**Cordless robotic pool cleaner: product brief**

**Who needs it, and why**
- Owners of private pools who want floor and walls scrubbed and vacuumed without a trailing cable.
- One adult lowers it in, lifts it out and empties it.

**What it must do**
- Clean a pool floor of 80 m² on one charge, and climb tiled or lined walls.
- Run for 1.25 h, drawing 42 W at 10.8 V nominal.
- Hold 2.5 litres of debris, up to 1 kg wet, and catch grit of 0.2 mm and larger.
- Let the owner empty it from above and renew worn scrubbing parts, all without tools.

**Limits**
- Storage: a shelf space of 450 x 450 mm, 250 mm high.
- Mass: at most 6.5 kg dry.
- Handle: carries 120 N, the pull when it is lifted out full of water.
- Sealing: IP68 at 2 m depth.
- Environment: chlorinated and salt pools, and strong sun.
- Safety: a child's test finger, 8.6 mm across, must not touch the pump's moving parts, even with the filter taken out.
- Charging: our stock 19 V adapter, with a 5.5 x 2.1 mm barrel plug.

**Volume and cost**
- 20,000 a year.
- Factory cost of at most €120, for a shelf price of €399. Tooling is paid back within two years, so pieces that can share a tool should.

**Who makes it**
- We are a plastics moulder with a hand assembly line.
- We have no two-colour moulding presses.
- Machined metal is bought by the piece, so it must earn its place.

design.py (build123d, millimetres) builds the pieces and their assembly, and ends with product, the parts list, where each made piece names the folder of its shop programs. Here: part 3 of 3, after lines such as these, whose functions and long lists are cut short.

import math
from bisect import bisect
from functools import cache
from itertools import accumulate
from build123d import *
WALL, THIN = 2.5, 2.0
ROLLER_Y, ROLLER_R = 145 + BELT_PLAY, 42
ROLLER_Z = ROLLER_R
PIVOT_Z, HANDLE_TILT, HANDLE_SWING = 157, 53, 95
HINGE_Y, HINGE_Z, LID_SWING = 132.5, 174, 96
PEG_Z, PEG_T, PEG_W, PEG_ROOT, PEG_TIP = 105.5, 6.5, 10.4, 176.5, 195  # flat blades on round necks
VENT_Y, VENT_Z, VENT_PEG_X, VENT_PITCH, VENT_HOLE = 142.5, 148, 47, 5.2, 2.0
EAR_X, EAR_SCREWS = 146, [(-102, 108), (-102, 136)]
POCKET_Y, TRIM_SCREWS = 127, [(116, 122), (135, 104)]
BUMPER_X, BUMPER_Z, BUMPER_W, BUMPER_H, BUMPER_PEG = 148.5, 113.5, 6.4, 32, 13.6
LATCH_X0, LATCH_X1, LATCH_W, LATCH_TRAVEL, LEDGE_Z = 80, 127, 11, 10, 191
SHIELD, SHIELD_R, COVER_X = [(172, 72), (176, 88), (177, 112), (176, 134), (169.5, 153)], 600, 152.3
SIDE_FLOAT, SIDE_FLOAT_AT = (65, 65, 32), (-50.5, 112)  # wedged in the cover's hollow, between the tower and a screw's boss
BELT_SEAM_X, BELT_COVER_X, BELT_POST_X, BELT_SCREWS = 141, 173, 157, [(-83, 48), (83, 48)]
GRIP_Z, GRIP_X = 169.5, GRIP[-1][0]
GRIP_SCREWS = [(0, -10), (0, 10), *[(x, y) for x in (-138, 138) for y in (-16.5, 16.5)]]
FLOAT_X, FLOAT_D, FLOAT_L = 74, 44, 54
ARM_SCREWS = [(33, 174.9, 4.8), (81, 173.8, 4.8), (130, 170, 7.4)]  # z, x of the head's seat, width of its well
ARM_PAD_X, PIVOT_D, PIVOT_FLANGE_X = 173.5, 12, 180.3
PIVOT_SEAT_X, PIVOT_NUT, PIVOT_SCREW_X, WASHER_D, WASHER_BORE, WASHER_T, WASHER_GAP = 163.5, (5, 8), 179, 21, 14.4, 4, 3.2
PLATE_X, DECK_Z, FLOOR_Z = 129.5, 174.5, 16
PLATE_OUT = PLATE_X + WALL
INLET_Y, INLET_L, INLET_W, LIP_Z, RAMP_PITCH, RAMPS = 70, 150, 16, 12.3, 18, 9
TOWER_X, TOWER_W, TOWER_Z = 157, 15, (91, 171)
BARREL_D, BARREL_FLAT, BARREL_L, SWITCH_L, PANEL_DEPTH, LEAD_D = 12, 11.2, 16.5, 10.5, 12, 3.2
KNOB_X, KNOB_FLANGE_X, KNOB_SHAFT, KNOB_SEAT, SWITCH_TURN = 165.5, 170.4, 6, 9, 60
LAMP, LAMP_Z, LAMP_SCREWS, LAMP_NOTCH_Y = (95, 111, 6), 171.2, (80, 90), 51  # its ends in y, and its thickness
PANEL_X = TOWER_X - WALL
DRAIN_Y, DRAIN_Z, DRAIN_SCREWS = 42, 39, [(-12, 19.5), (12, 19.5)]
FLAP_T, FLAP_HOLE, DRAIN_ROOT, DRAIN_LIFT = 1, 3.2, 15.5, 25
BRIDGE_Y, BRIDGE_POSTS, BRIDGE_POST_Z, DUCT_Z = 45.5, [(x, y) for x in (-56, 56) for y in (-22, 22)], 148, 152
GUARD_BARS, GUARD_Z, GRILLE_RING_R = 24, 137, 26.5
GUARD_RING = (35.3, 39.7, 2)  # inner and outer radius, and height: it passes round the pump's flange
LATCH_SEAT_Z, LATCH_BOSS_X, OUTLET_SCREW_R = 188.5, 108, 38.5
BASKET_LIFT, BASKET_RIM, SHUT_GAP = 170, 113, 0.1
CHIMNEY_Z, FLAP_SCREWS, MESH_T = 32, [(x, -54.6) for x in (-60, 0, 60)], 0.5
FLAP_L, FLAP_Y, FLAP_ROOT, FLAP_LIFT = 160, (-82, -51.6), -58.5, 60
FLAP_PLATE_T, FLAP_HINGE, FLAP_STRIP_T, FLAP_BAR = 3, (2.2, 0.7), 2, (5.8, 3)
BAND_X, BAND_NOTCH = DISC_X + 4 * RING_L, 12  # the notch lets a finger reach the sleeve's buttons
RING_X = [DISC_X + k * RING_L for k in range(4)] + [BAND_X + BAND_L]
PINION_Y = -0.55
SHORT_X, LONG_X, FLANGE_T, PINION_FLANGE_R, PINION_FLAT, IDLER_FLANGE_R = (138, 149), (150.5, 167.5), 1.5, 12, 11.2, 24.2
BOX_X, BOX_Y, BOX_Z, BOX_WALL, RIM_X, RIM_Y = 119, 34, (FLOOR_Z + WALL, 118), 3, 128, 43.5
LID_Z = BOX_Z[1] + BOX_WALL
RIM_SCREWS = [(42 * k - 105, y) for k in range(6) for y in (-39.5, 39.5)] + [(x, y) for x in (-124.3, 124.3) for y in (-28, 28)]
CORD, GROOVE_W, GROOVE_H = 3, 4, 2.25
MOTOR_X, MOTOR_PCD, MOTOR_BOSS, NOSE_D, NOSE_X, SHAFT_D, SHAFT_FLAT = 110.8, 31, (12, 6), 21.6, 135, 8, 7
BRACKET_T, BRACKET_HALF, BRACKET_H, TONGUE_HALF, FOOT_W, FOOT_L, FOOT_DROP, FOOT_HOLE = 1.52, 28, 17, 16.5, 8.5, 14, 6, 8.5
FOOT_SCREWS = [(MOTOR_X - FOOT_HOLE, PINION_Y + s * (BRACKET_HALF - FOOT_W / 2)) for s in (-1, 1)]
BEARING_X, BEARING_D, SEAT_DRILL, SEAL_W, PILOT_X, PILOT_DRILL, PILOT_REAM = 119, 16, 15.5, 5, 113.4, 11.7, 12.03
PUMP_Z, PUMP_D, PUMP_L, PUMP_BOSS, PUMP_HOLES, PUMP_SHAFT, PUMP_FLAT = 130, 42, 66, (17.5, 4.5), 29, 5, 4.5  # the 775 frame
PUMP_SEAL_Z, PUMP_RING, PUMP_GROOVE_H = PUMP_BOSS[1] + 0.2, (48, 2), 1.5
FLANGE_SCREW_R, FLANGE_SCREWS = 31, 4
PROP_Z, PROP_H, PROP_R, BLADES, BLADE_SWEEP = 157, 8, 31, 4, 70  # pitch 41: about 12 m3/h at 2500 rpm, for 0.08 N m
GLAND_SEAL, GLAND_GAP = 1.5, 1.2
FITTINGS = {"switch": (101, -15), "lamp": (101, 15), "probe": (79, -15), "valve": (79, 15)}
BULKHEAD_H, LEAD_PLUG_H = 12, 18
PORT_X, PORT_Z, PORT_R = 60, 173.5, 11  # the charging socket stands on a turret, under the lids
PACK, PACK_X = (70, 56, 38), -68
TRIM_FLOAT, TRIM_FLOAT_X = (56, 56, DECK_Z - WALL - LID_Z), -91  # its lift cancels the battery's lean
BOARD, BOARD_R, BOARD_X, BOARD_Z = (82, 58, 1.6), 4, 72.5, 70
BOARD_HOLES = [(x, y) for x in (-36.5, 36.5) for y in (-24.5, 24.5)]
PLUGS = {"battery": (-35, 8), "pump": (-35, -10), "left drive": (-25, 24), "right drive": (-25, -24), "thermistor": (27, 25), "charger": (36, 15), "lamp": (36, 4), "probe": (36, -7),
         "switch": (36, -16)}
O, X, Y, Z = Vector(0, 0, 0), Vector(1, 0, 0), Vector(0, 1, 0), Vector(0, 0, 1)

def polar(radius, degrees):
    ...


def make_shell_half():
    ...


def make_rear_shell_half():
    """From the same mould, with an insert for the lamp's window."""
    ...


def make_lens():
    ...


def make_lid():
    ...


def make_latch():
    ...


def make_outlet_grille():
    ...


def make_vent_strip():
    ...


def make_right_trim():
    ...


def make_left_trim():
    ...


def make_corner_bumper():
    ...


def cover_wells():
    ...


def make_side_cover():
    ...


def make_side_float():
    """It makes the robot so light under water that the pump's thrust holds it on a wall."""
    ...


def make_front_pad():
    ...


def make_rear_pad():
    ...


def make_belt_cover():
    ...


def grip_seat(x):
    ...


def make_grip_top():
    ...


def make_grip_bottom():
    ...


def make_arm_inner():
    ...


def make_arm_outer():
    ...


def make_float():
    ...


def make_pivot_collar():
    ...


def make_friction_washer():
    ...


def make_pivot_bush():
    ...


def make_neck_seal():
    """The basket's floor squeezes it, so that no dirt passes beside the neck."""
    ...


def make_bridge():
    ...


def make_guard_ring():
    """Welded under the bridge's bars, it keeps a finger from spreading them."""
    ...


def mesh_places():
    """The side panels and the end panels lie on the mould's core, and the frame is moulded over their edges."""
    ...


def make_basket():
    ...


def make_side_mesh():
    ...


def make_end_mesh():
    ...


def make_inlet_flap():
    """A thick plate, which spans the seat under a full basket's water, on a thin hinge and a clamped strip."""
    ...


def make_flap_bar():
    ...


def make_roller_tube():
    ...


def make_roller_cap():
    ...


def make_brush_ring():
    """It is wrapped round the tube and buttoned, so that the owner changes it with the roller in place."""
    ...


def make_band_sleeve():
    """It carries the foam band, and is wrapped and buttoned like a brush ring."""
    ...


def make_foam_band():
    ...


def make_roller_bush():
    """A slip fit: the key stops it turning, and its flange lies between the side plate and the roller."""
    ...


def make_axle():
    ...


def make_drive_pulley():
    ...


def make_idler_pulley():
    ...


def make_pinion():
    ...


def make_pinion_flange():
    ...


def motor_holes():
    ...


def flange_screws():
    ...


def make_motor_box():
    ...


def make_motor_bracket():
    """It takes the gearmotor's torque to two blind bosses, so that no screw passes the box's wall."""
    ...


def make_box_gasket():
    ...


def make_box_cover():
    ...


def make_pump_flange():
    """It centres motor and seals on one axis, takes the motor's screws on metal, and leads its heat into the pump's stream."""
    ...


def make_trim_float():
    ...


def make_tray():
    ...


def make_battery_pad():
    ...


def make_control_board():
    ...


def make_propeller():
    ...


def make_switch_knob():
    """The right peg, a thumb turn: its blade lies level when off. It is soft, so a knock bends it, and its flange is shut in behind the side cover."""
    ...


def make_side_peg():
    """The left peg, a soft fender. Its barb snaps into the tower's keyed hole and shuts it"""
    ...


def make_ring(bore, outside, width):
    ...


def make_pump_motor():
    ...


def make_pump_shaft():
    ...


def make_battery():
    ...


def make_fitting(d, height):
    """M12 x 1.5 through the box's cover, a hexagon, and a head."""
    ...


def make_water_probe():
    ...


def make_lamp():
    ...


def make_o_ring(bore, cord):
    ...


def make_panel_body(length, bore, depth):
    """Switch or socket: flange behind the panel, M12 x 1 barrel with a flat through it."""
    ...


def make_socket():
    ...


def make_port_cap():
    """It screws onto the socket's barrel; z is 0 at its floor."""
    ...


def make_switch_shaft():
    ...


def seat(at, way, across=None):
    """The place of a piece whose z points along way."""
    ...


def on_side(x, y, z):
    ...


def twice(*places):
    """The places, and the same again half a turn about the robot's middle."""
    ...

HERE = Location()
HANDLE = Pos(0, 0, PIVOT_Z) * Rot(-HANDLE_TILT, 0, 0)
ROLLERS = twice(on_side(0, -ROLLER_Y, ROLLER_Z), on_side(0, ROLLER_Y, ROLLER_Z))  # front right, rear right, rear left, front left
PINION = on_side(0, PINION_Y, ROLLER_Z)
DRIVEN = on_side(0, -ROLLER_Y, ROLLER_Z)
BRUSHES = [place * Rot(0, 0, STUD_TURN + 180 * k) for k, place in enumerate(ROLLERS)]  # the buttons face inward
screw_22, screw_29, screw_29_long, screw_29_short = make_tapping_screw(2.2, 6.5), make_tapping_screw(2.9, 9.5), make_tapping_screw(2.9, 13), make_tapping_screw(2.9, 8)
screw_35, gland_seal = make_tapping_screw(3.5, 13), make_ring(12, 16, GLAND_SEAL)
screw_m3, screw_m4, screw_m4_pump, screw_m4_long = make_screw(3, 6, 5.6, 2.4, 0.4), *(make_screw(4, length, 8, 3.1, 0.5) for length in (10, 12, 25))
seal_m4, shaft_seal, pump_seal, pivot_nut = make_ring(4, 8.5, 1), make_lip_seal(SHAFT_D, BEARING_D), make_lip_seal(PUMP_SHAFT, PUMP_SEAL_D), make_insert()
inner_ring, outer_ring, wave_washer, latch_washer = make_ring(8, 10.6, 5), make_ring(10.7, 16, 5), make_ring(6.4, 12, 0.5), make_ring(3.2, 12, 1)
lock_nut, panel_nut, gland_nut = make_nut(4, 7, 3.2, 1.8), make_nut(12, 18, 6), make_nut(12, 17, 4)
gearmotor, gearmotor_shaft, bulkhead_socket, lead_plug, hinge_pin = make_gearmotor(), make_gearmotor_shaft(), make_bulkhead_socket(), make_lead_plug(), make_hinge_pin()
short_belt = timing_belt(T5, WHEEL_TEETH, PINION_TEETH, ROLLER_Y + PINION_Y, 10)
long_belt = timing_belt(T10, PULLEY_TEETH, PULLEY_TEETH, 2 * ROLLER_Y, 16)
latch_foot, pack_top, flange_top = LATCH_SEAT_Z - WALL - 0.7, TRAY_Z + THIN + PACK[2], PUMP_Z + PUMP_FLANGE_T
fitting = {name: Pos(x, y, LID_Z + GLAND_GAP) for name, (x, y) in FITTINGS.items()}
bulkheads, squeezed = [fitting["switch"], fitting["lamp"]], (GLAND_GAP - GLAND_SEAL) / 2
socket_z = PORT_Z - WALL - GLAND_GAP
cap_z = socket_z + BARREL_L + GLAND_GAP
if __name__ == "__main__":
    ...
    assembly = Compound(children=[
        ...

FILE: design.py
        HERE * make_motor_box(),  # Motor box-1
        *[p * Pos(0, 0, MOTOR_X) * gearmotor for p in twice(PINION)],  # Gearmotor
        *[p * Pos(0, 0, MOTOR_X) * gearmotor_shaft for p in twice(PINION)],  # Gearmotor shaft
        *[p * Pos(0, 0, MOTOR_X) * make_motor_bracket() for p in twice(PINION)],  # Motor bracket
        *[p * screw_m3 for p in twice(*[PINION * Pos(x, y, MOTOR_X + BRACKET_T) for x, y in motor_holes()])],  # Gearmotor screw
        *[p * screw_35 for p in twice(*[Pos(x, y, ROLLER_Z - FOOT_DROP + BRACKET_T) for x, y in FOOT_SCREWS])],  # Bracket screw
        *[p * Pos(0, 0, BEARING_X) * outer_ring for p in twice(PINION)],  # Bearing outer ring
        *[p * Pos(0, 0, BEARING_X) * inner_ring for p in twice(PINION)],  # Bearing inner ring
        *[p * Pos(0, 0, BEARING_X + k * SEAL_W) * shaft_seal for p in twice(PINION) for k in (1, 2)],  # Drive shaft seal
        HERE * make_tray(),  # Tray-1
        Pos(BOARD_X, 0, BOARD_Z) * make_control_board(),  # Control board-1
        *[Pos(BOARD_X + x, y, BOARD_Z + BOARD[2]) * screw_29_short for x, y in BOARD_HOLES],  # Board screw
        Pos(PACK_X, 0, pack_top - PACK[2] / 2) * make_battery(),  # Battery-1
        Pos(PACK_X, 0, pack_top) * make_battery_pad(),  # Battery pad-1
        Pos(0, 0, BOX_Z[1] - GROOVE_H / 2) * make_box_gasket(),  # Box gasket-1
        HERE * make_box_cover(),  # Box cover-1
        *[Pos(x, y, LID_Z) * screw_29 for x, y in RIM_SCREWS],  # Box screw
        Pos(TRIM_FLOAT_X, 0, LID_Z) * make_trim_float(),  # Trim float-1
        Pos(0, 0, PUMP_Z - PUMP_GROOVE_H / 2) * make_o_ring(*PUMP_RING),  # Pump O-ring-1
        Pos(0, 0, PUMP_Z) * make_pump_flange(),  # Pump flange-1
        *[Pos(x, y, flange_top) * screw_29_long for x, y in flange_screws()],  # Flange screw
        Pos(0, 0, PUMP_Z) * make_pump_motor(),  # Pump motor-1
        Pos(0, 0, PUMP_Z) * make_pump_shaft(),  # Pump shaft-1
        *[p * seal_m4 for p in twice(Pos(PUMP_HOLES / 2, 0, flange_top))],  # Pump screw seal
        *[p * screw_m4_pump for p in twice(Pos(PUMP_HOLES / 2, 0, flange_top + 1))],  # Pump screw
        *[Pos(0, 0, PUMP_Z + PUMP_SEAL_Z + 0.3 + k * SEAL_W) * pump_seal for k in (1, 0)],  # Pump shaft seal
        Pos(0, 0, PROP_Z) * make_propeller(),  # Propeller-1
        Pos(0, 0, PROP_Z + PROP_H + 1) * lock_nut,  # Propeller nut-1
        *[p * bulkhead_socket for p in bulkheads],  # Bulkhead socket
        *[p * Pos(0, 0, BULKHEAD_H) * lead_plug for p in bulkheads],  # Lead plug
        fitting["probe"] * make_water_probe(),  # Water probe-1
        fitting["valve"] * make_fitting(14, 10),  # Relief valve-1
        *[p * gland_seal for p in [*(Pos(x, y, LID_Z + squeezed) for x, y in FITTINGS.values()), Pos(PORT_X, 0, socket_z + squeezed)]],  # Gland seal
        *[Pos(x, y, BOX_Z[1] - 4) * gland_nut for x, y in FITTINGS.values()],  # Gland nut
        on_side(PANEL_X, 0, PEG_Z) * make_panel_body(SWITCH_L, KNOB_SHAFT + 0.1, 9),  # Power switch-1
        on_side(PANEL_X, 0, PEG_Z) * make_switch_shaft(),  # Switch shaft-1
        on_side(0, 0, PEG_Z) * make_switch_knob(),  # Switch knob-1
        Rot(0, 0, 180) * on_side(0, 0, PEG_Z) * make_side_peg(),  # Side peg-1
        on_side(PLATE_OUT, 0, LAMP_Z) * make_lamp(),  # Lamp-1
        *[on_side(PLATE_OUT + THIN, y, LAMP_Z) * screw_29_short for y in LAMP_SCREWS],  # Lamp screw
        Pos(PORT_X, 0, socket_z) * make_socket(),  # Charging socket-1
        Pos(PORT_X, 0, cap_z) * make_port_cap(),  # Port cap-1
        Pos(PORT_X, 0, cap_z - GLAND_GAP + squeezed) * make_ring(6, BARREL_D + 0.2, GLAND_SEAL),  # Port cap seal-1
        *[p * panel_nut for p in (on_side(TOWER_X, 0, PEG_Z), Pos(PORT_X, 0, PORT_Z))],  # Panel nut
        *[p * Pos(0, 0, PLATE_X) * make_roller_bush() for p in ROLLERS],  # Roller bush
        *[p * make_roller_tube() for p in BRUSHES],  # Roller tube
        *[p * make_roller_cap() for p in BRUSHES],  # Roller cap
        *[p * Pos(0, 0, x) * make_brush_ring() for p in BRUSHES for x in RING_X],  # Brush ring
        *[p * Pos(0, 0, BAND_X) * make_band_sleeve() for p in BRUSHES],  # Band sleeve
        *[p * Pos(0, 0, BAND_X) * make_foam_band() for p in BRUSHES],  # Foam band
        *[p * make_axle() for p in ROLLERS[:2]],  # Axle
        *[p * make_drive_pulley() for p in ROLLERS[0::2]],  # Drive pulley
        *[p * make_idler_pulley() for p in ROLLERS[1::2]],  # Idler pulley
        *[p * make_pinion() for p in twice(PINION)],  # Pinion
        *[p * Pos(0, 0, SHORT_X[1]) * make_pinion_flange() for p in twice(PINION)],  # Pinion flange
        *[p * Pos(0, 0, SHORT_X[1] + FLANGE_T) * screw_m4 for p in twice(PINION)],  # Pinion screw
        *[p * Pos(0, 0, SHORT_X[0] + 0.5) * short_belt for p in twice(DRIVEN)],  # Short belt
        *[p * Pos(0, 0, LONG_X[0] + 0.5) * long_belt for p in twice(DRIVEN)],  # Long belt
        *[p * make_belt_cover() for p in twice(HERE)],  # Belt cover
        *[p * screw_35 for p in twice(*[on_side(BELT_POST_X + THIN, y, z) for y, z in BELT_SCREWS])],  # Belt cover screw
        HERE * make_bridge(),  # Bridge-1
        Pos(0, 0, GUARD_Z - GUARD_RING[2]) * make_guard_ring(),  # Guard ring-1
        *[Pos(x, y, BRIDGE_POST_Z + THIN) * screw_35 for x, y in BRIDGE_POSTS],  # Bridge screw

        HERE * make_outlet_grille(),  # Outlet grille-1
        *[seat((*polar(OUTLET_SCREW_R, 30 + 120 * k), DECK_Z - WALL), -Z) * screw_29 for k in range(3)],  # Grille screw
        *[p * make_latch() for p in twice(HERE)],  # Latch
        *[p * wave_washer for p in twice(Pos(LATCH_BOSS_X, 0, latch_foot + 0.1))],  # Latch spring
        *[p * latch_washer for p in twice(Pos(LATCH_BOSS_X, 0, latch_foot - 1))],  # Latch washer
        *[p * screw_29_short for p in twice(seat((LATCH_BOSS_X, 0, latch_foot - 1), -Z))],  # Latch screw
        *[p * make_neck_seal() for p in twice(Pos(0, -INLET_Y, FLOOR_Z + WALL))],  # Neck seal
        *[p * make_basket() for p in twice(HERE)],  # Basket
        *[p * make_side_mesh() for p in twice(*mesh_places()[:2])],  # Side mesh
        *[p * make_end_mesh() for p in twice(*mesh_places()[2:])],  # End mesh
        *[p * make_inlet_flap() for p in twice(Pos(0, 0, CHIMNEY_Z))],  # Inlet flap
        *[p * make_flap_bar() for p in twice(Pos(0, FLAP_SCREWS[0][1], CHIMNEY_Z + FLAP_STRIP_T))],  # Flap bar
        *[p * screw_29_long for p in twice(*[Pos(x, y, CHIMNEY_Z + FLAP_STRIP_T + FLAP_BAR[1]) for x, y in FLAP_SCREWS])],  # Inlet flap screw
        HERE * make_shell_half(),  # Shell half-1
        Rot(0, 0, 180) * make_rear_shell_half(),  # Rear shell half-1
        Rot(0, 0, 180) * make_lens(),  # Lens-1
        *[p * screw_35 for p in twice(*[seat((s * (EAR_X + 2.75), y, z), X * s) for s in (1, -1) for y, z in EAR_SCREWS])],  # Shell screw
        *[p * make_vent_strip() for p in twice(seat((0, 1.2 - VENT_Y, VENT_Z), -Y, X))],  # Vent strip
        *[p * make_right_trim() for p in twice(HERE)],  # Right trim
        *[p * make_left_trim() for p in twice(HERE)],  # Left trim
        *[p * screw_29 for p in twice(*[seat((s * x, WALL - POCKET_Y, z), Y) for s in (1, -1) for x, z in TRIM_SCREWS])],  # Trim screw
        *[p * make_corner_bumper() for p in twice(*[seat((s * BUMPER_X, -POCKET_Y, BUMPER_Z), -Y, X * s) for s in (1, -1)])],  # Corner bumper
        *[p * make_lid() for p in twice(HERE)],  # Lid
        *[p * hinge_pin for p in twice(*[seat((s * 35, -HINGE_Y, HINGE_Z), X * s) for s in (1, -1)])],  # Hinge pin
        *[p * make_side_cover() for p in twice(HERE)],  # Side cover
        *[p * make_side_float() for p in twice(on_side(PLATE_OUT, *SIDE_FLOAT_AT))],  # Side float
        *[p * screw_35 for p in twice(*[on_side(COVER_X + THIN, y, z) for y, z in cover_wells()])],  # Side cover screw
        *[p * make_front_pad() for p in twice(HERE)],  # Front pad
        *[p * make_rear_pad() for p in twice(HERE)],  # Rear pad
        HANDLE * make_grip_top(),  # Grip top-1
        HANDLE * make_grip_bottom(),  # Grip bottom-1
        *[HANDLE * seat((x, y, grip_seat(x)), -Z) * screw_29 for x, y in GRIP_SCREWS[:2]],  # Grip middle screw
        *[HANDLE * seat((x, y, grip_seat(x)), -Z) * screw_29_long for x, y in GRIP_SCREWS[2:]],  # Grip end screw
        *[HANDLE * p * make_float() for p in twice(on_side(FLOAT_X, 0, GRIP_Z + 2.5))],  # Float
        *[HANDLE * p * make_arm_inner() for p in twice(HERE)],  # Arm inner
        *[HANDLE * p * make_arm_outer() for p in twice(HERE)],  # Arm outer
        *[HANDLE * p * screw_22 for p in twice(*[seat((x, 0, z), -X) for z, x, _ in ARM_SCREWS])],  # Arm screw
        *[p * make_pivot_collar() for p in twice(on_side(TOWER_X, 0, PIVOT_Z))],  # Pivot collar
        *[p * make_friction_washer() for p in twice(on_side(ARM_PAD_X - (WASHER_T + WASHER_GAP) / 2, 0, PIVOT_Z))],  # Friction washer
        *[p * make_pivot_bush() for p in twice(on_side(PIVOT_SEAT_X, 0, PIVOT_Z))],  # Pivot bush
        *[p * screw_m4_long for p in twice(on_side(PIVOT_SCREW_X, 0, PIVOT_Z))],  # Pivot screw
        *[p * pivot_nut for p in twice(on_side(PIVOT_SEAT_X, 0, PIVOT_Z))],  # Pivot nut
    ])

    def named(piece, *numbers):
        return [f"{piece}-{n}" for n in numbers]

    def first(piece, count):
        return named(piece, *range(1, count + 1))

    def share(piece, k, each):
        """The copies that belong to the k-th side or roller."""
        return named(piece, *range((k - 1) * each + 1, k * each + 1))

    def made(material, finish, *pieces, **words):
        return {p: {"folder": p.lower().replace(" ", "_"), "material": material, "finish": finish, **words} for p in pieces}

    def stainless(size, *pieces):
        return {p: {"bought": size, "material": "stainless steel 316", "finish": "stainless steel"} for p in pieces}

    def thread(male, d, pitch, start, end):
        return {"male": male, "d": d, "pitch": pitch, "from": list(start), "to": list(end)}

    def put(copies, way, travel, **words):
        return {"put": [copies] if isinstance(copies, str) else copies, "from": list(way), "travel": travel, **words}

    def wires(d, *ways):
        """A red and a black lead."""
        return [{"d": d, "finish": f"{colour} plastic", "through": [["frame", list(p), list(Vector(w).normalized())] for p, w in way]} for colour, way in zip(("red", "black"), ways)]

    def plug(name, pin=0):
        across = (1.25, 0) if name.endswith("drive") else (0, 2.25)
        return (BOARD_X + PLUGS[name][0] + pin * across[0], PLUGS[name][1] + pin * across[1], BOARD_Z + BOARD[2])

    WHITE, BLUE, BLACK, GREY, IVORY = "#f1f1f3 plastic", "#2c5fdf plastic", "#161616 plastic", "#3a3a3c plastic", "#e9e6da plastic"
    SIDES = {1: ("right", X), 2: ("left", -X)}
    ENDS = {1: ("front", -Y), 2: ("rear", Y)}
    SHELLS = {1: "Shell half-1", 2: "Rear shell half-1"}
    ROLLER_NAMES = {1: "front right roller", 2: "rear right roller", 3: "rear left roller", 4: "front left roller"}
    GEARMOTOR = "DC gear motor 37 mm brushed 12 V 9 W, 30:1, 107 rpm, 0.8 N m, 8 mm D shaft"
    PUMP_MOTOR = "DC motor 775, 42 mm brushed 12 V 26 W, 2800 rpm, 0.09 N m, ball bearings, 5 mm stainless shaft"
    SWITCH = "rotary switch M12 IP68, off and on with detents at 60 degrees, 24 V 0.5 A, 6 mm knurled shaft, potted lead"
    FITTING_THREAD = thread(True, 12, 1.5, (0, 0, 0), (0, 0, -8))
    PORT_TURNS = 6  # free the cap
    UNLOCKED = {"right latch": LATCH_TRAVEL, "left latch": LATCH_TRAVEL, "handle": HANDLE_TILT}
    UP = Vector(0, *polar(1, 90 - HANDLE_TILT))  # along the arms

    def roller_steps(k):
        way = -X if k < 3 else X
        return {"group": f"roller {k}", "steps": [
            {"put": [f"Roller tube-{k}"]}, {"put": [f"Band sleeve-{k}"], "in_place": "opened"}, put(f"Foam band-{k}", way, 110), put(f"Roller cap-{k}", way, 20),
            *[{"put": [ring], "in_place": "opened"} for ring in share("Brush ring", k, 5)]]}

    def plate_steps(k):
        out = SIDES[k][1]
        controls = [put(["Power switch-1", "Switch shaft-1"], -out, 60), put("Panel nut-1", out, 30), put("Switch knob-1", out, 15), put("Lamp-1", out, 15), put(first("Lamp screw", 2), out, 15)]
        return {"group": f"plate {k}", "steps": [
            {"put": [f"Side plate-{k}"]}, put(f"Pivot nut-{k}", out, 20), put(share("Roller bush", k, 2), -out, 15), put(f"Drain flap-{k}", out, 15), put(share("Drain flap screw", k, 2), out, 15),
            *(controls if k == 1 else [put("Side peg-1", out, 15)])]}

    def drive_steps(k):
        out = SIDES[k][1]
        return [put(f"Pinion-{k}", out, 30),
                {"group": f"first stage {k}", "steps": [{"put": [f"Drive pulley-{k}"]}, put(f"Short belt-{k}", -out, 30)]}, put(f"@first stage {k}", out, 60),
                put(f"Pinion flange-{k}", out, 20), put(f"Pinion screw-{k}", out, 20),
                {"group": f"second stage {k}", "steps": [{"put": [f"Idler pulley-{k}"]}, put(f"Long belt-{k}", -out, 50)]}, put(f"@second stage {k}", out, 60),
                put(f"Belt cover-{k}", out, 40), put(share("Belt cover screw", k, 2), out, 30)]

    def motor_steps(k):
        out = SIDES[k][1]
        return [{"group": f"gearmotor {k}", "steps": [{"put": [f"Gearmotor-{k}", f"Gearmotor shaft-{k}"]}, put(f"Motor bracket-{k}", out, 45), put(share("Gearmotor screw", k, 4), out, 15)]},
                {"put": [f"@gearmotor {k}"], "path": [list(out * -37), [0, 0, 110]]}, put([f"Bearing outer ring-{k}", f"Bearing inner ring-{k}"], out, 40),
                put(share("Bracket screw", k, 2), Z, 100), *[put(seal, out, 35) for seal in share("Drive shaft seal", k, 2)]]

    def basket_steps(k):
        return {"group": f"basket {k}", "steps": [
            {"put": share("Side mesh", k, 2) + share("End mesh", k, 2)}, put(f"Basket-{k}", -Z, BASKET_LIFT),  # moulded over the panels
            put(f"Inlet flap-{k}", Z, 160), put(f"Flap bar-{k}", Z, 160), put(share("Inlet flap screw", k, 3), Z, 160)]}

    def shell_steps(k):
        out = ENDS[k][1]
        return {"group": f"shell {k}", "steps": [
            {"put": [SHELLS[k]]}, *([put("Lens-1", out, 10)] if k == 2 else []), put(f"Vent strip-{k}", -out, 30), put(share("Corner bumper", k, 2), out, 30), put([f"Right trim-{k}", f"Left trim-{k}"], out, 30),
            put(share("Trim screw", k, 4), -out, 20),
            {"group": f"lid {k}", "steps": [{"put": [f"Lid-{k}"]}, put(f"Hinge pin-{2 * k - 1}", SIDES[k][1], 25), put(f"Hinge pin-{2 * k}", -SIDES[k][1], 25)]},
            {"put": [f"@lid {k}"], "path": [list(out * -3.2), [0, 0, 40]]}]}

    def arm_steps(k):
        out = SIDES[k][1]
        return {"group": f"arm {k}", "steps": [{"put": [f"Arm inner-{k}"]}, put(f"Arm outer-{k}", out, 30), put(share("Arm screw", k, 3), -out, 20)]}

    def side_steps(k):
        out = SIDES[k][1]
        return [put(f"Shell screw-{n}", out, 20) for n in ((1, 2, 7, 8), (3, 4, 5, 6))[k - 1]] + [
            {"group": f"side cover {k}", "steps": [{"put": [f"Side cover-{k}"]}, put(f"Side float-{k}", -out, 20)]},
            put(f"@side cover {k}", out, 50), put(share("Side cover screw", k, 4), out, 30), put([f"Front pad-{k}", f"Rear pad-{k}"], out, 20), put(f"Friction washer-{k}", out, 10)]

    def drive_leads(side, s):
        return wires(1.6, *[[((s * (MOTOR_X - 87), s * PINION_Y + pin * 12, ROLLER_Z + 2), Z), ((s * 22 + 4 * (s > 0), -s * 17 + pin * 2, 56), Z), ((s * 17 + 7 * (s > 0), -s * 20 + pin * 1.2, 76), Z),
                             *([((0, 24.5 + pin, 90), X)] if s < 0 else []), ((40, -s * 22 + pin, 92), X), (plug(side + " drive", pin), -Z)] for pin in (1, -1)])

    def lead(d, *way):
        return wires(d, way, way)[1]

    def lead_plug_top(name):
        return ((*FITTINGS[name], LID_Z + GLAND_GAP + BULKHEAD_H + LEAD_PLUG_H), -Z)

    def service_loop(name, x, y, z, lane, turn):
        """From the cover to the board, with slack to plug it in while the cover is lifted."""
        end = plug(name)
        return lead(2.2, ((x, y, z), -Z), *([((x, y, 114), -Z)] if z > LID_Z else []), ((x - 8, lane, 106), -X), ((turn, lane, 98), -Z), ((turn + 8, lane, 90), X), ((end[0] - 8, end[1], 90), X),
                    ((*end[:2], 82), -Z), (end, -Z))

    product = {
        "name": "Cordless robotic pool cleaner",
        "yearly": 20000,
        "pieces": {
            **made("ASA", WHITE, "Shell half", "Rear shell half", "Side cover", "Grip top", "Grip bottom", "Pivot collar"),
            **made("ASA", BLUE, "Lid", "Right trim", "Left trim", "Arm inner", "Arm outer"),
            **made("ASA", "#d9d9db plastic", "Outlet grille", "Vent strip"),
            **made("ASA", GREY, "Belt cover"),
            **made("ABS", BLACK, "Tub", "Side plate", "Tray"),
            **made("ABS", BLUE, "Bridge", "Guard ring"),
            **made("ABS", IVORY, "Roller tube"),
            **made("PC-ABS V0", BLACK, "Motor box", "Box cover"),
            **made("PP", IVORY, "Basket", "Flap bar"),
            **made("acrylic", "#3f7fe8 plastic", "Lens"),
            **made("ASA", "#1f4bc0 plastic", "Latch"),
            **made("acetal (POM)", BLACK, "Pivot bush"),
            **made("acetal (POM)", IVORY, "Roller cap", "Roller bush", "Drive pulley", "Idler pulley", "Pinion", "Pinion flange"),
            **made("PA6-GF30", BLACK, "Propeller"),
            **made("TPE", "#141414 rubber", "Brush ring", "Band sleeve", "Corner bumper"),
            **made("TPE", "#2c5fdf rubber", "Front pad", "Rear pad"),
            **made("TPU", "#2c5fdf rubber", "Switch knob", "Side peg"),  # 60 Shore D
            **made("rubber EPDM", "black rubber", "Box gasket", "Friction washer"),
            **made("silicone", "#dfe3e3 rubber", "Inlet flap", "Drain flap"),
            **made("foam", "#333333 rubber", "Foam band"),  # open-cell PVA sponge, which soaks
            **made("foam", "#333333 rubber", "Battery pad", "Neck seal"),
            **made("foam", "#f0f0ec rubber", "Float", "Trim float", "Side float"),  # closed cells: they leave 0.22 kg of weight under water, 0.15 with the last bubbles
            **made("fabric", "#c9ccd0 plastic", "Side mesh", "End mesh"),  # woven PP mesh of 180 microns, which lets water through; drawn as a sheet
            **made("stainless steel 316", "stainless steel", "Axle"),
            **made("galvanised steel DX51D", "zinc steel", "Motor bracket"),
            **made("aluminium 6061-T6", "dark grey anodised aluminium", "Pump flange"),
            **made("FR4", "green plastic", "Control board"),
            "Gearmotor": {"bought": GEARMOTOR, "finish": "zinc steel", "grams": 290, "threads": [thread(False, 3, 0.5, (x, y, 0), (x, y, -7)) for x, y in motor_holes()]},
            "Gearmotor shaft": {"bought": GEARMOTOR, "finish": "stainless steel", "material": "stainless steel 316", "grams": 17,
                                "threads": [thread(False, 4, 0.7, (0, 0, SHORT_X[1] - 0.3 - MOTOR_X), (0, 0, SHORT_X[1] - 11.3 - MOTOR_X))]},
            "Pump motor": {"bought": PUMP_MOTOR, "finish": "zinc steel", "grams": 335, "threads": [thread(False, 4, 0.7, (x, 0, 0), (x, 0, -7)) for x in (-PUMP_HOLES / 2, PUMP_HOLES / 2)]},
            "Pump shaft": {"bought": PUMP_MOTOR, "finish": "stainless steel", "material": "stainless steel 316", "grams": 15,
                           "threads": [thread(True, 4, 0.7, (0, 0, PROP_Z + PROP_H + 0.5 - PUMP_Z), (0, 0, PROP_Z + PROP_H + 6.5 - PUMP_Z))]},
            "Battery": {"bought": "lithium-ion battery pack 3S2P 18650, 10.8 V 6000 mAh, with 20 A protection board and 10k thermistor", "finish": "#3a76c4 plastic", "grams": 300},
            "Power switch": {"bought": SWITCH, "finish": "stainless steel", "grams": 12, "threads": [thread(True, BARREL_D, 1, (0, 0, 0), (0, 0, SWITCH_L))]},
            "Switch shaft": {"bought": SWITCH, "finish": "stainless steel", "grams": 2},
            "Charging socket": {"bought": "DC socket 5.5 x 2.1 M12 IP68 24 V 3 A with potted lead", "finish": BLACK, "grams": 10, "threads": [thread(True, BARREL_D, 1, (0, 0, 0), (0, 0, BARREL_L))]},
            "Port cap": {"bought": "knurled screw cap M12 x 1 IP68 with swivel tether", "finish": BLACK, "material": "PA6", "grams": 2, "threads": [thread(False, BARREL_D, 1, (0, 0, -7.2), (0, 0, -GLAND_SEAL))]},
            "Port cap seal": {"bought": "flat seal 6x12x1.5", "finish": "black rubber", "material": "rubber EPDM", "grams": 0.2},
            "Bulkhead socket": {"bought": "panel socket M8 4-pin IP68 30 V 4 A, M12 x 1.5 fixing, potted lead", "finish": "stainless steel", "material": "stainless steel 316", "grams": 12,
                                "threads": [FITTING_THREAD, thread(False, 8, 1, (0, 0, BULKHEAD_H), (0, 0, BULKHEAD_H - 7))]},
            "Lead plug": {"bought": "keyed plug M8 4-pin IP68 30 V 4 A with coupling screw, moulded on its lead", "finish": BLACK, "grams": 5, "threads": [thread(True, 8, 1, (0, 0, 0), (0, 0, -6))]},
            "Water probe": {"bought": "conductive water probe M12 x 1.5 IP68, two 316 pins, 3.3 V, potted lead", "finish": BLACK, "grams": 6, "threads": [FITTING_THREAD]},
            "Relief valve": {"bought": "one-way pressure relief valve M12 x 1.5 IP68 for battery cases, opens at 0.2 bar", "finish": BLACK, "grams": 3, "threads": [FITTING_THREAD]},
            "Lamp": {"bought": "LED indicator IP68, blue and yellow, 3 V 20 mA, potted lead", "finish": "#e8eef8 plastic", "grams": 3},
            "Pump O-ring": {"bought": "ORING 48x2", "finish": "black rubber", "material": "rubber EPDM"},
            "Gland seal": {"bought": "flat seal 12x16x1.5 for cable gland M12", "finish": "black rubber", "material": "rubber EPDM", "grams": 0.2},
            "Gland nut": {"bought": "nylon lock nut for cable gland M12 x 1.5", "finish": BLACK, "material": "PA6", "grams": 1, "threads": [thread(False, 12, 1.5, (0, 0, 0), (0, 0, 4))]},
            "Short belt": {"bought": "timing belt T5-400, 10 wide", "finish": "black rubber", "material": "rubber CR", "grams": 9},
            "Long belt": {"bought": "timing belt T10-720, 16 wide", "finish": "#d9953a rubber", "material": "TPU", "grams": 52},
            "Drive shaft seal": {"bought": "lip seal 8x16x5 with stainless spring", "finish": "black rubber", "material": "rubber FKM", "grams": 1.5},
            "Pump shaft seal": {"bought": "lip seal 5x12x5 with stainless spring", "finish": "black rubber", "material": "rubber FKM", "grams": 1},
            **stainless("bonded seal washer M4", "Pump screw seal"),
            **stainless("BEARING 688", "Bearing outer ring", "Bearing inner ring"),
            **stainless("TAPPING 3.5x13", "Plate screw", "Belt cover screw", "Bridge screw", "Side cover screw", "Shell screw", "Bracket screw"),
            **stainless("TAPPING 2.9x13", "Grip end screw", "Flange screw", "Inlet flap screw"),
            **stainless("TAPPING 2.9x9.5", "Box screw", "Grille screw", "Trim screw", "Grip middle screw"),
            **stainless("TAPPING 2.9x8", "Board screw", "Latch screw", "Drain flap screw", "Lamp screw"),
            **stainless("TAPPING 2.2x6.5", "Arm screw"),
            **stainless("ISO7045 M3x6", "Gearmotor screw"),  # with a locking patch
            **stainless("ISO7045 M4x10", "Pinion screw"),  # with a locking patch
            **stainless("ISO7045 M4x12", "Pump screw"),  # with a locking patch
            **stainless("ISO7045 M4x25", "Pivot screw"),  # with a locking patch
            **stainless("INSERT M4x8", "Pivot nut"),
            **stainless("ISO10511 M4", "Propeller nut"),
            **stainless("ISO4035 M12x1", "Panel nut"),
            **stainless("wave spring 6.4 x 12, 0.15 thick, free height 1.5, 15 N at 0.7", "Latch spring"),
            **stainless("fender washer 3.2x12x1", "Latch washer"),
            **stainless("knurled pin 3 x 20", "Hinge pin"),  # 3.2 over its knurl; drawn smooth
        },
        "bodies": {
            "frame": ["Tub-1"],
            **{f"{side} pinion": [f"{p}-{k}" for p in ("Gearmotor shaft", "Bearing inner ring", "Pinion", "Pinion flange", "Pinion screw")] for k, (side, _) in SIDES.items()},
            **{name: [f"Roller tube-{k}", f"Roller cap-{k}", f"Band sleeve-{k}", f"Foam band-{k}", *share("Brush ring", k, 5), f"{'Drive' if k % 2 else 'Idler'} pulley-{(k + 1) // 2}"] for k, name in ROLLER_NAMES.items()},
            "propeller": ["Pump shaft-1", "Propeller-1", "Propeller nut-1"],
            "handle": ["Grip top-1", "Grip bottom-1", *first("Grip middle screw", 2), *first("Grip end screw", 4), *first("Float", 2), *first("Arm inner", 2), *first("Arm outer", 2), *first("Arm screw", 6)],
            **{f"{end} lid": [f"Lid-{k}", *share("Hinge pin", k, 2)] for k, (end, _) in ENDS.items()},
            **{f"{side} latch": [f"{p}-{k}" for p in ("Latch", "Latch spring", "Latch washer", "Latch screw")] for k, (side, _) in SIDES.items()},
            **{f"{end} basket": [f"Basket-{k}", f"Inlet flap-{k}", f"Flap bar-{k}", *share("Inlet flap screw", k, 3), *share("Side mesh", k, 2), *share("End mesh", k, 2)] for k, (end, _) in ENDS.items()},
            "knob": ["Switch shaft-1", "Switch knob-1"],
            "cap": ["Port cap-1", "Port cap seal-1"],
        },
        "joins": [
            *[[f"Roller cap-{k}", f"Roller tube-{k}", "snap"] for k in ROLLER_NAMES],
            *[[f"Foam band-{k}", f"Band sleeve-{k}", "glue"] for k in ROLLER_NAMES],
            *[[f"Hinge pin-{k}", f"Lid-{(k + 1) // 2}", "press"] for k in range(1, 5)],
            *[[f"Corner bumper-{k}", SHELLS[(k + 1) // 2], "snap"] for k in range(1, 5)],
            *[[f"Drive shaft seal-{k}", "Motor box-1", "press"] for k in range(1, 5)],
            *[[f"Basket-{(k + 1) // 2}", f"{mesh}-{k}", "overmould"] for mesh in ("Side mesh", "End mesh") for k in range(1, 5)],
            *[join for k in SIDES for join in (
                [f"Pump shaft seal-{k}", "Pump flange-1", "press"], [f"Pivot nut-{k}", f"Side plate-{k}", "press"], [f"Neck seal-{k}", "Tub-1", "glue"],
                [f"Bearing outer ring-{k}", "Motor box-1", "press"], [f"Bearing inner ring-{k}", f"Gearmotor shaft-{k}", "press"],  # push fits, shut in between shoulder and seals
                [f"Front pad-{k}", f"Side cover-{k}", "press"], [f"Rear pad-{k}", f"Side cover-{k}", "press"], [f"Vent strip-{k}", SHELLS[k], "weld"])],
            ["Guard ring-1", "Bridge-1", "weld"], ["Battery pad-1", "Battery-1", "glue"], ["Lens-1", SHELLS[2], "glue"], ["Side peg-1", "Side plate-2", "snap"], ["Port cap seal-1", "Port cap-1", "press"],
            ["Switch knob-1", "Switch shaft-1", "press"],  # the shaft's knurl bites 0.3 into the bore; drawn smooth
        ],
        "joints": [
            *[{"name": f"{side} drive", "type": "hinge", "on": "frame", "moves": f"{side} pinion", "at": [out.X * SHORT_X[0], out.X * PINION_Y, ROLLER_Z], "axis": [1, 0, 0]} for side, out in SIDES.values()],
            *[{"name": name, "type": "hinge", "on": "frame", "moves": name, "at": list((ROLLERS[k - 1] * Pos(0, 0, PLATE_OUT)).position), "axis": [1, 0, 0]} for k, name in ROLLER_NAMES.items()],
            {"name": "pump", "type": "hinge", "on": "frame", "moves": "propeller", "at": [0, 0, PUMP_Z], "axis": [0, 0, -1]},  # clockwise from above, the right-handed blades lift the water
            {"name": "handle", "type": "hinge", "on": "frame", "moves": "handle", "at": [0, 0, PIVOT_Z], "axis": [1, 0, 0], "range": [HANDLE_TILT - HANDLE_SWING, HANDLE_TILT + HANDLE_SWING],
             "holds_by": ["Friction washer-1", "Arm inner-1"]},
            *[{"name": f"{side} latch", "type": "slide", "on": "frame", "moves": f"{side} latch", "at": [out.X * LATCH_BOSS_X, 0, LATCH_SEAT_Z], "axis": list(-out), "range": [0, LATCH_TRAVEL],
               "holds_by": [f"Latch spring-{k}", "Bridge-1"]} for k, (side, out) in SIDES.items()],
            *[{"name": f"{end} lid", "type": "hinge", "on": "frame", "moves": f"{end} lid", "at": [0, out.Y * HINGE_Y, HINGE_Z], "axis": [-out.Y, 0, 0], "range": [0, LID_SWING], "holds_by": "hand",
               "after": UNLOCKED} for end, out in ENDS.values()],
            *[{"name": f"{end} basket", "type": "slide", "on": "frame", "moves": f"{end} basket", "at": [0, out.Y * INLET_Y, DECK_Z], "axis": [0, 0, 1], "range": [0, BASKET_LIFT], "comes_out": True, "holds_by": "hand",
               "after": {**UNLOCKED, f"{end} lid": LID_SWING}} for end, out in ENDS.values()],
            {"name": "switch", "type": "hinge", "on": "frame", "moves": "knob", "at": [PANEL_X + SWITCH_L, 0, PEG_Z], "axis": [-1, 0, 0], "range": [0, SWITCH_TURN], "holds_by": ["Switch shaft-1", "Power switch-1"]},
            {"name": "port cap", "type": "screw", "on": "frame", "moves": "cap", "at": [PORT_X, 0, cap_z], "axis": [0, 0, 1], "pitch": 1, "range": [0, 360 * PORT_TURNS], "comes_out": True,
             "holds_by": ["Port cap seal-1", "Charging socket-1"], "after": {**UNLOCKED, "front lid": LID_SWING, "rear lid": LID_SWING}},
        ],
        "stops": [
            *[{"joint": "handle", "at": HANDLE_TILT - out.Y * HANDLE_SWING, "between": ["Grip bottom-1", f"Right trim-{k}"]} for k, (_, out) in ENDS.items()],  # then the arms lie on the side covers
            *[{"joint": f"{side} latch", "at": at, "between": [f"Latch-{k}", "Bridge-1"]} for k, (side, _) in SIDES.items() for at in (0, LATCH_TRAVEL)],
            *[{"joint": f"{end} lid", "at": at, "between": [f"Lid-{k}", SHELLS[k]]} for k, (end, _) in ENDS.items() for at in (0, LID_SWING)],
            *[{"joint": f"{end} basket", "at": 0, "between": [f"Basket-{k}", "Tub-1"]} for k, (end, _) in ENDS.items()],
        ],
        "couples": [couple for k, (side, _) in SIDES.items() for couple in (
            {"follows": ROLLER_NAMES[2 * k - 1], "drive": f"{side} drive", "between": [f"Drive pulley-{k}", f"Pinion-{k}"], "belt": f"Short belt-{k}"},
            {"follows": ROLLER_NAMES[2 * k], "drive": ROLLER_NAMES[2 * k - 1], "between": [f"Idler pulley-{k}", f"Drive pulley-{k}"], "belt": f"Long belt-{k}"})],
        "limbs": [
            *[{"name": f"{end} inlet flap", "of": f"Inlet flap-{k}", "box": [[-81, -83, -1], [81, FLAP_ROOT, 4]], "at": [0, -out.Y * FLAP_ROOT, CHIMNEY_Z + FLAP_HINGE[1]],
               "axis": [out.Y, 0, 0], "range": [0, FLAP_LIFT]} for k, (end, out) in ENDS.items()],
            *[{"name": f"{side} drain flap", "of": f"Drain flap-{k}", "box": [[-21, -18, -1], [21, DRAIN_ROOT, 2]], "at": [out.X * (PLATE_OUT + FLAP_T), out.X * DRAIN_Y, DRAIN_Z + DRAIN_ROOT],
               "axis": [0, -out.X, 0], "range": [0, DRAIN_LIFT]} for k, (side, out) in SIDES.items()],
        ],
        "drives": [  # speeds at the pack's 10.8 V; the peaks are what the board's limits of 2 A and 8.3 A give
            *[{"joint": f"{side} drive", "by": [f"Gearmotor-{k}", f"Gearmotor shaft-{k}"], "rated": 0.8, "peak": 1.3, "speed": 578} for k, (side, _) in SIDES.items()],
            {"joint": "pump", "by": ["Pump motor-1", "Pump shaft-1"], "rated": 0.09, "peak": 0.25, "speed": 15000},
        ],
        "rolls": {"along": [0, -1, 0], "wheels": [[name, f"Foam band-{k}"] for k, name in ROLLER_NAMES.items()], "driven_by": "front right roller"},  # 12 m/min; both sides drive, and it steers by their difference
        "tools": [{"on": f"Basket-{k}", "at": [0, out.Y * INLET_Y, 60], "payload_kg": 0.5} for k, (_, out) in ENDS.items()],
        # Supply: the pack gives 10.8 V (9 to 12.6), 3.9 A at work (83 minutes) and 12.4 A with all three drives at their limits, by 1.5 mm2 leads to J1 and a 15 A fuse.
        # The switch, by its plug and a bulkhead socket to J5, turns on a 50 A transistor that feeds the motor rail, so it cuts the three drives. There is no stop button.
        # Motor rail, 10.8 V: for each gearmotor an H-bridge limited to 2 A, with a shunt that the controller reads (J3 left, J4 right; 0.5 mm2);
        # for the pump a transistor with diode, shunt, amplifier and a comparator that limits it to 8.3 A (J2; 3 A at work, 1.0 mm2).
        # Logic rail, 3.3 V 20 mA from a regulator that the motor rail and the socket feed by a diode each: controller, gyro and tilt sensor, battery divider, lamp (J8), and the water probe (J9), without which no motor runs.
        # Charging: the socket brings 19 V to J6, with a bleed resistor; the charger, alone behind its blocking diode, gives the pack 1.8 A up to 12.6 V, at 0 to 40 C by its thermistor (J7).
        "cables": [
            *wires(2.4, *[[((PACK_X + 26, -20 + 2.5 * pin, pack_top - 1), Z), ((-30, -23 + pin * 1.4, 110), X), ((0, -25 + pin * 1.4, 110), X), ((27, -12 + pin * 1.8, 108), (1, 1.4, -0.3)),
                           ((*plug("battery", pin)[:2], 92), -Z), (plug("battery", pin), -Z)] for pin in (1, -1)]),
            lead(1.8, ((PACK_X + 26, 19, pack_top - 1), Z), ((-30, 23, 110), X), ((0, 24.5, 110), X), ((60, 25, 100), (1, 0, -0.2)), ((*plug("thermistor")[:2], 82), -Z), (plug("thermistor"), -Z)),
            *wires(2, *[[((17, 8 * pin, PUMP_Z - PUMP_L - 4), X), ((25.5, 8 * pin - 2, 70), Z), ((25.5, 4 * pin - 5, 80), Z), ((32.5, 2 * pin - 8, 88), X), (plug("pump", pin), -Z)] for pin in (1, -1)]),
            *drive_leads("right", 1), *drive_leads("left", -1),
            *[service_loop(name, *FITTINGS[name], LID_Z + GLAND_GAP - 8, lane, turn) for name, lane, turn in (("switch", -18, 60), ("probe", -12, 46), ("lamp", 11, 62))],
            service_loop("charger", PORT_X, 0, socket_z - PANEL_DEPTH, 3, 44),
            lead(LEAD_D, ((PANEL_X - PANEL_DEPTH, 0, PEG_Z), -X), ((131.5, 0, 116.5), Z), ((131.5, 0, 150), Z), ((116, -9, 165.5), (-1, -0.6, 0)), lead_plug_top("switch")),
            lead(LEAD_D, ((PLATE_OUT + LAMP[2], LAMP[0] + 3, LAMP_Z), X), ((149, 86, LAMP_Z), -Y), ((149, 63, LAMP_Z), -Y), ((137, LAMP_NOTCH_Y, LAMP_Z), -X), ((PLATE_X, LAMP_NOTCH_Y, LAMP_Z), -X),
                 ((119, 40, 168), (-0.2, -1, -0.2)), ((111, 24, 165), (-1, -1, -0.2)), lead_plug_top("lamp")),
            {"d": 1.2, "finish": "black rubber", "through": [["frame", [PORT_X, 10, PORT_Z + 3], [0, 1, 0]], ["frame", [PORT_X, 26, PORT_Z + 9], [0, 0, 1]], ["cap", [PORT_X, 8.5, cap_z + 1], [0, -1, 0]]]},
        ],
        "order": [
            {"group": "motor unit", "steps": [
                {"put": ["Motor box-1"]}, *motor_steps(1), *motor_steps(2),
                {"group": "tray", "steps": [{"put": ["Tray-1"]}, put("Control board-1", Z, 55), put(first("Board screw", 4), Z, 20), put("Battery-1", Z, 55), put("Battery pad-1", Z, 20)]},
                put("@tray", Z, 70), put("Box gasket-1", Z, 10),
                {"group": "pump", "steps": [
                    {"put": ["Pump flange-1"]}, put("Pump shaft seal-1", -Z, 20), put("Pump shaft seal-2", -Z, 20), put(["Pump motor-1", "Pump shaft-1"], -Z, 50),
                    put(first("Pump screw seal", 2), Z, 20), put(first("Pump screw", 2), Z, 25)]},
                {"group": "socket", "steps": [{"put": ["Charging socket-1"]}, put("Gland seal-5", Z, 20)]},
                {"group": "cover", "steps": [
                    {"put": ["Box cover-1"]}, put("@socket", -Z, 80), put("Panel nut-2", Z, 20), put(first("Gland seal", 4), Z, 10),
                    put([*first("Bulkhead socket", 2), "Water probe-1", "Relief valve-1"], Z, 15), *[put(nut, -Z, 15) for nut in first("Gland nut", 4)],
                    put("Pump O-ring-1", Z, 10), put("@pump", Z, 90), put(first("Flange screw", FLANGE_SCREWS), Z, 20)]},
                put("@cover", Z, 70), put(first("Box screw", len(RIM_SCREWS)), Z, 20), put("Propeller-1", Z, 25), put("Propeller nut-1", Z, 10),
                {"group": "cap", "steps": [{"put": ["Port cap-1"]}, put("Port cap seal-1", -Z, 10)]}, put("@cap", Z, 10)]},
            {"put": ["Tub-1"]}, put(first("Neck seal", 2), Z, 170), put("@motor unit", Z, 170),
            plate_steps(1), put("@plate 1", X, 20), put(share("Plate screw", 1, 6), X, 25),
            *[roller_steps(k) for k in ROLLER_NAMES], put("@roller 1", -X, 280), put("@roller 2", -X, 280), put(first("Axle", 2), -X, 350), put("@roller 3", -X, 180), put("@roller 4", -X, 180),
            plate_steps(2), put("@plate 2", -X, 50), put(share("Plate screw", 2, 6), -X, 25),
            *drive_steps(1), *drive_steps(2), put(first("Lead plug", 2), Z, 50), put("Trim float-1", Z, 60),
            {"group": "bridge", "steps": [
                {"put": ["Bridge-1"]}, put("Outlet grille-1", Z, 20), put(first("Grille screw", 3), -Z, 30), put("Guard ring-1", -Z, 20), put(first("Latch", 2), Z, 15),
                put(first("Latch spring", 2), -Z, 25), put(first("Latch washer", 2), -Z, 25), put(first("Latch screw", 2), -Z, 25)]},
            put("@bridge", Z, 60), put(first("Bridge screw", 4), Z, 40),
            *[step for k in ENDS for step in (basket_steps(k), put(f"@basket {k}", Z, BASKET_LIFT), put(f"Pivot collar-{k}", SIDES[k][1], 20))],
            *[step for k in ENDS for step in (shell_steps(k), put(f"@shell {k}", ENDS[k][1], 200))],
            *side_steps(1), *side_steps(2),
            arm_steps(1), arm_steps(2),
            {"group": "handle", "steps": [
                {"put": ["Grip bottom-1"]}, put(first("Float", 2), UP, 40), put("@arm 1", UP, 60), put("@arm 2", UP, 60), put("Grip top-1", UP, 40),
                put(first("Grip middle screw", 2) + first("Grip end screw", 4), -UP, 35)]},
            put("@handle", Z, 80),
            *[put(f"{piece}-{k}", out, 30) for k, (_, out) in SIDES.items() for piece in ("Pivot bush", "Pivot screw")],
        ],
        "show": [
            {"move": {"switch": SWITCH_TURN, "front inlet flap": FLAP_LIFT, "rear inlet flap": FLAP_LIFT}, "seconds": 0.3},
            {"move": {"right drive": 900, "left drive": 900, "pump": 2880}, "seconds": 1.6, "steady": True},
            {"move": {"right drive": 0, "left drive": 0, "pump": 5760}, "seconds": 1.6, "steady": True},
            {"move": {"switch": 0, "front inlet flap": 0, "rear inlet flap": 0, "handle": HANDLE_TILT, "right latch": LATCH_TRAVEL, "left latch": LATCH_TRAVEL}, "seconds": 1},
            {"move": {"front lid": LID_SWING, "rear lid": LID_SWING}, "seconds": 1},
            {"move": {"front basket": BASKET_LIFT / 2}, "seconds": 0.8},
        ],
        "spec": {
            "grams": 5500,
            "size": [2 * PEG_TIP, 2 * (ROLLER_Y + ROLLER_R), None], "volts": 10.8, "watts": 42, "ip": 68, "run_hours": 1.25,
            "loads": [{"on": "Grip bottom-1", "newtons": 120, "way": [0, 0, 1]}],  # lifted out full of water
            "flows": [{"of": "water", "bar": 0.03, "in": [0, out.Y * INLET_Y, LIP_Z + 1], "out": [*polar(20, 10), 190], "open": {f"{end} inlet flap": FLAP_LIFT}, "bore": 5} for end, out in ENDS.values()],
        },
    }
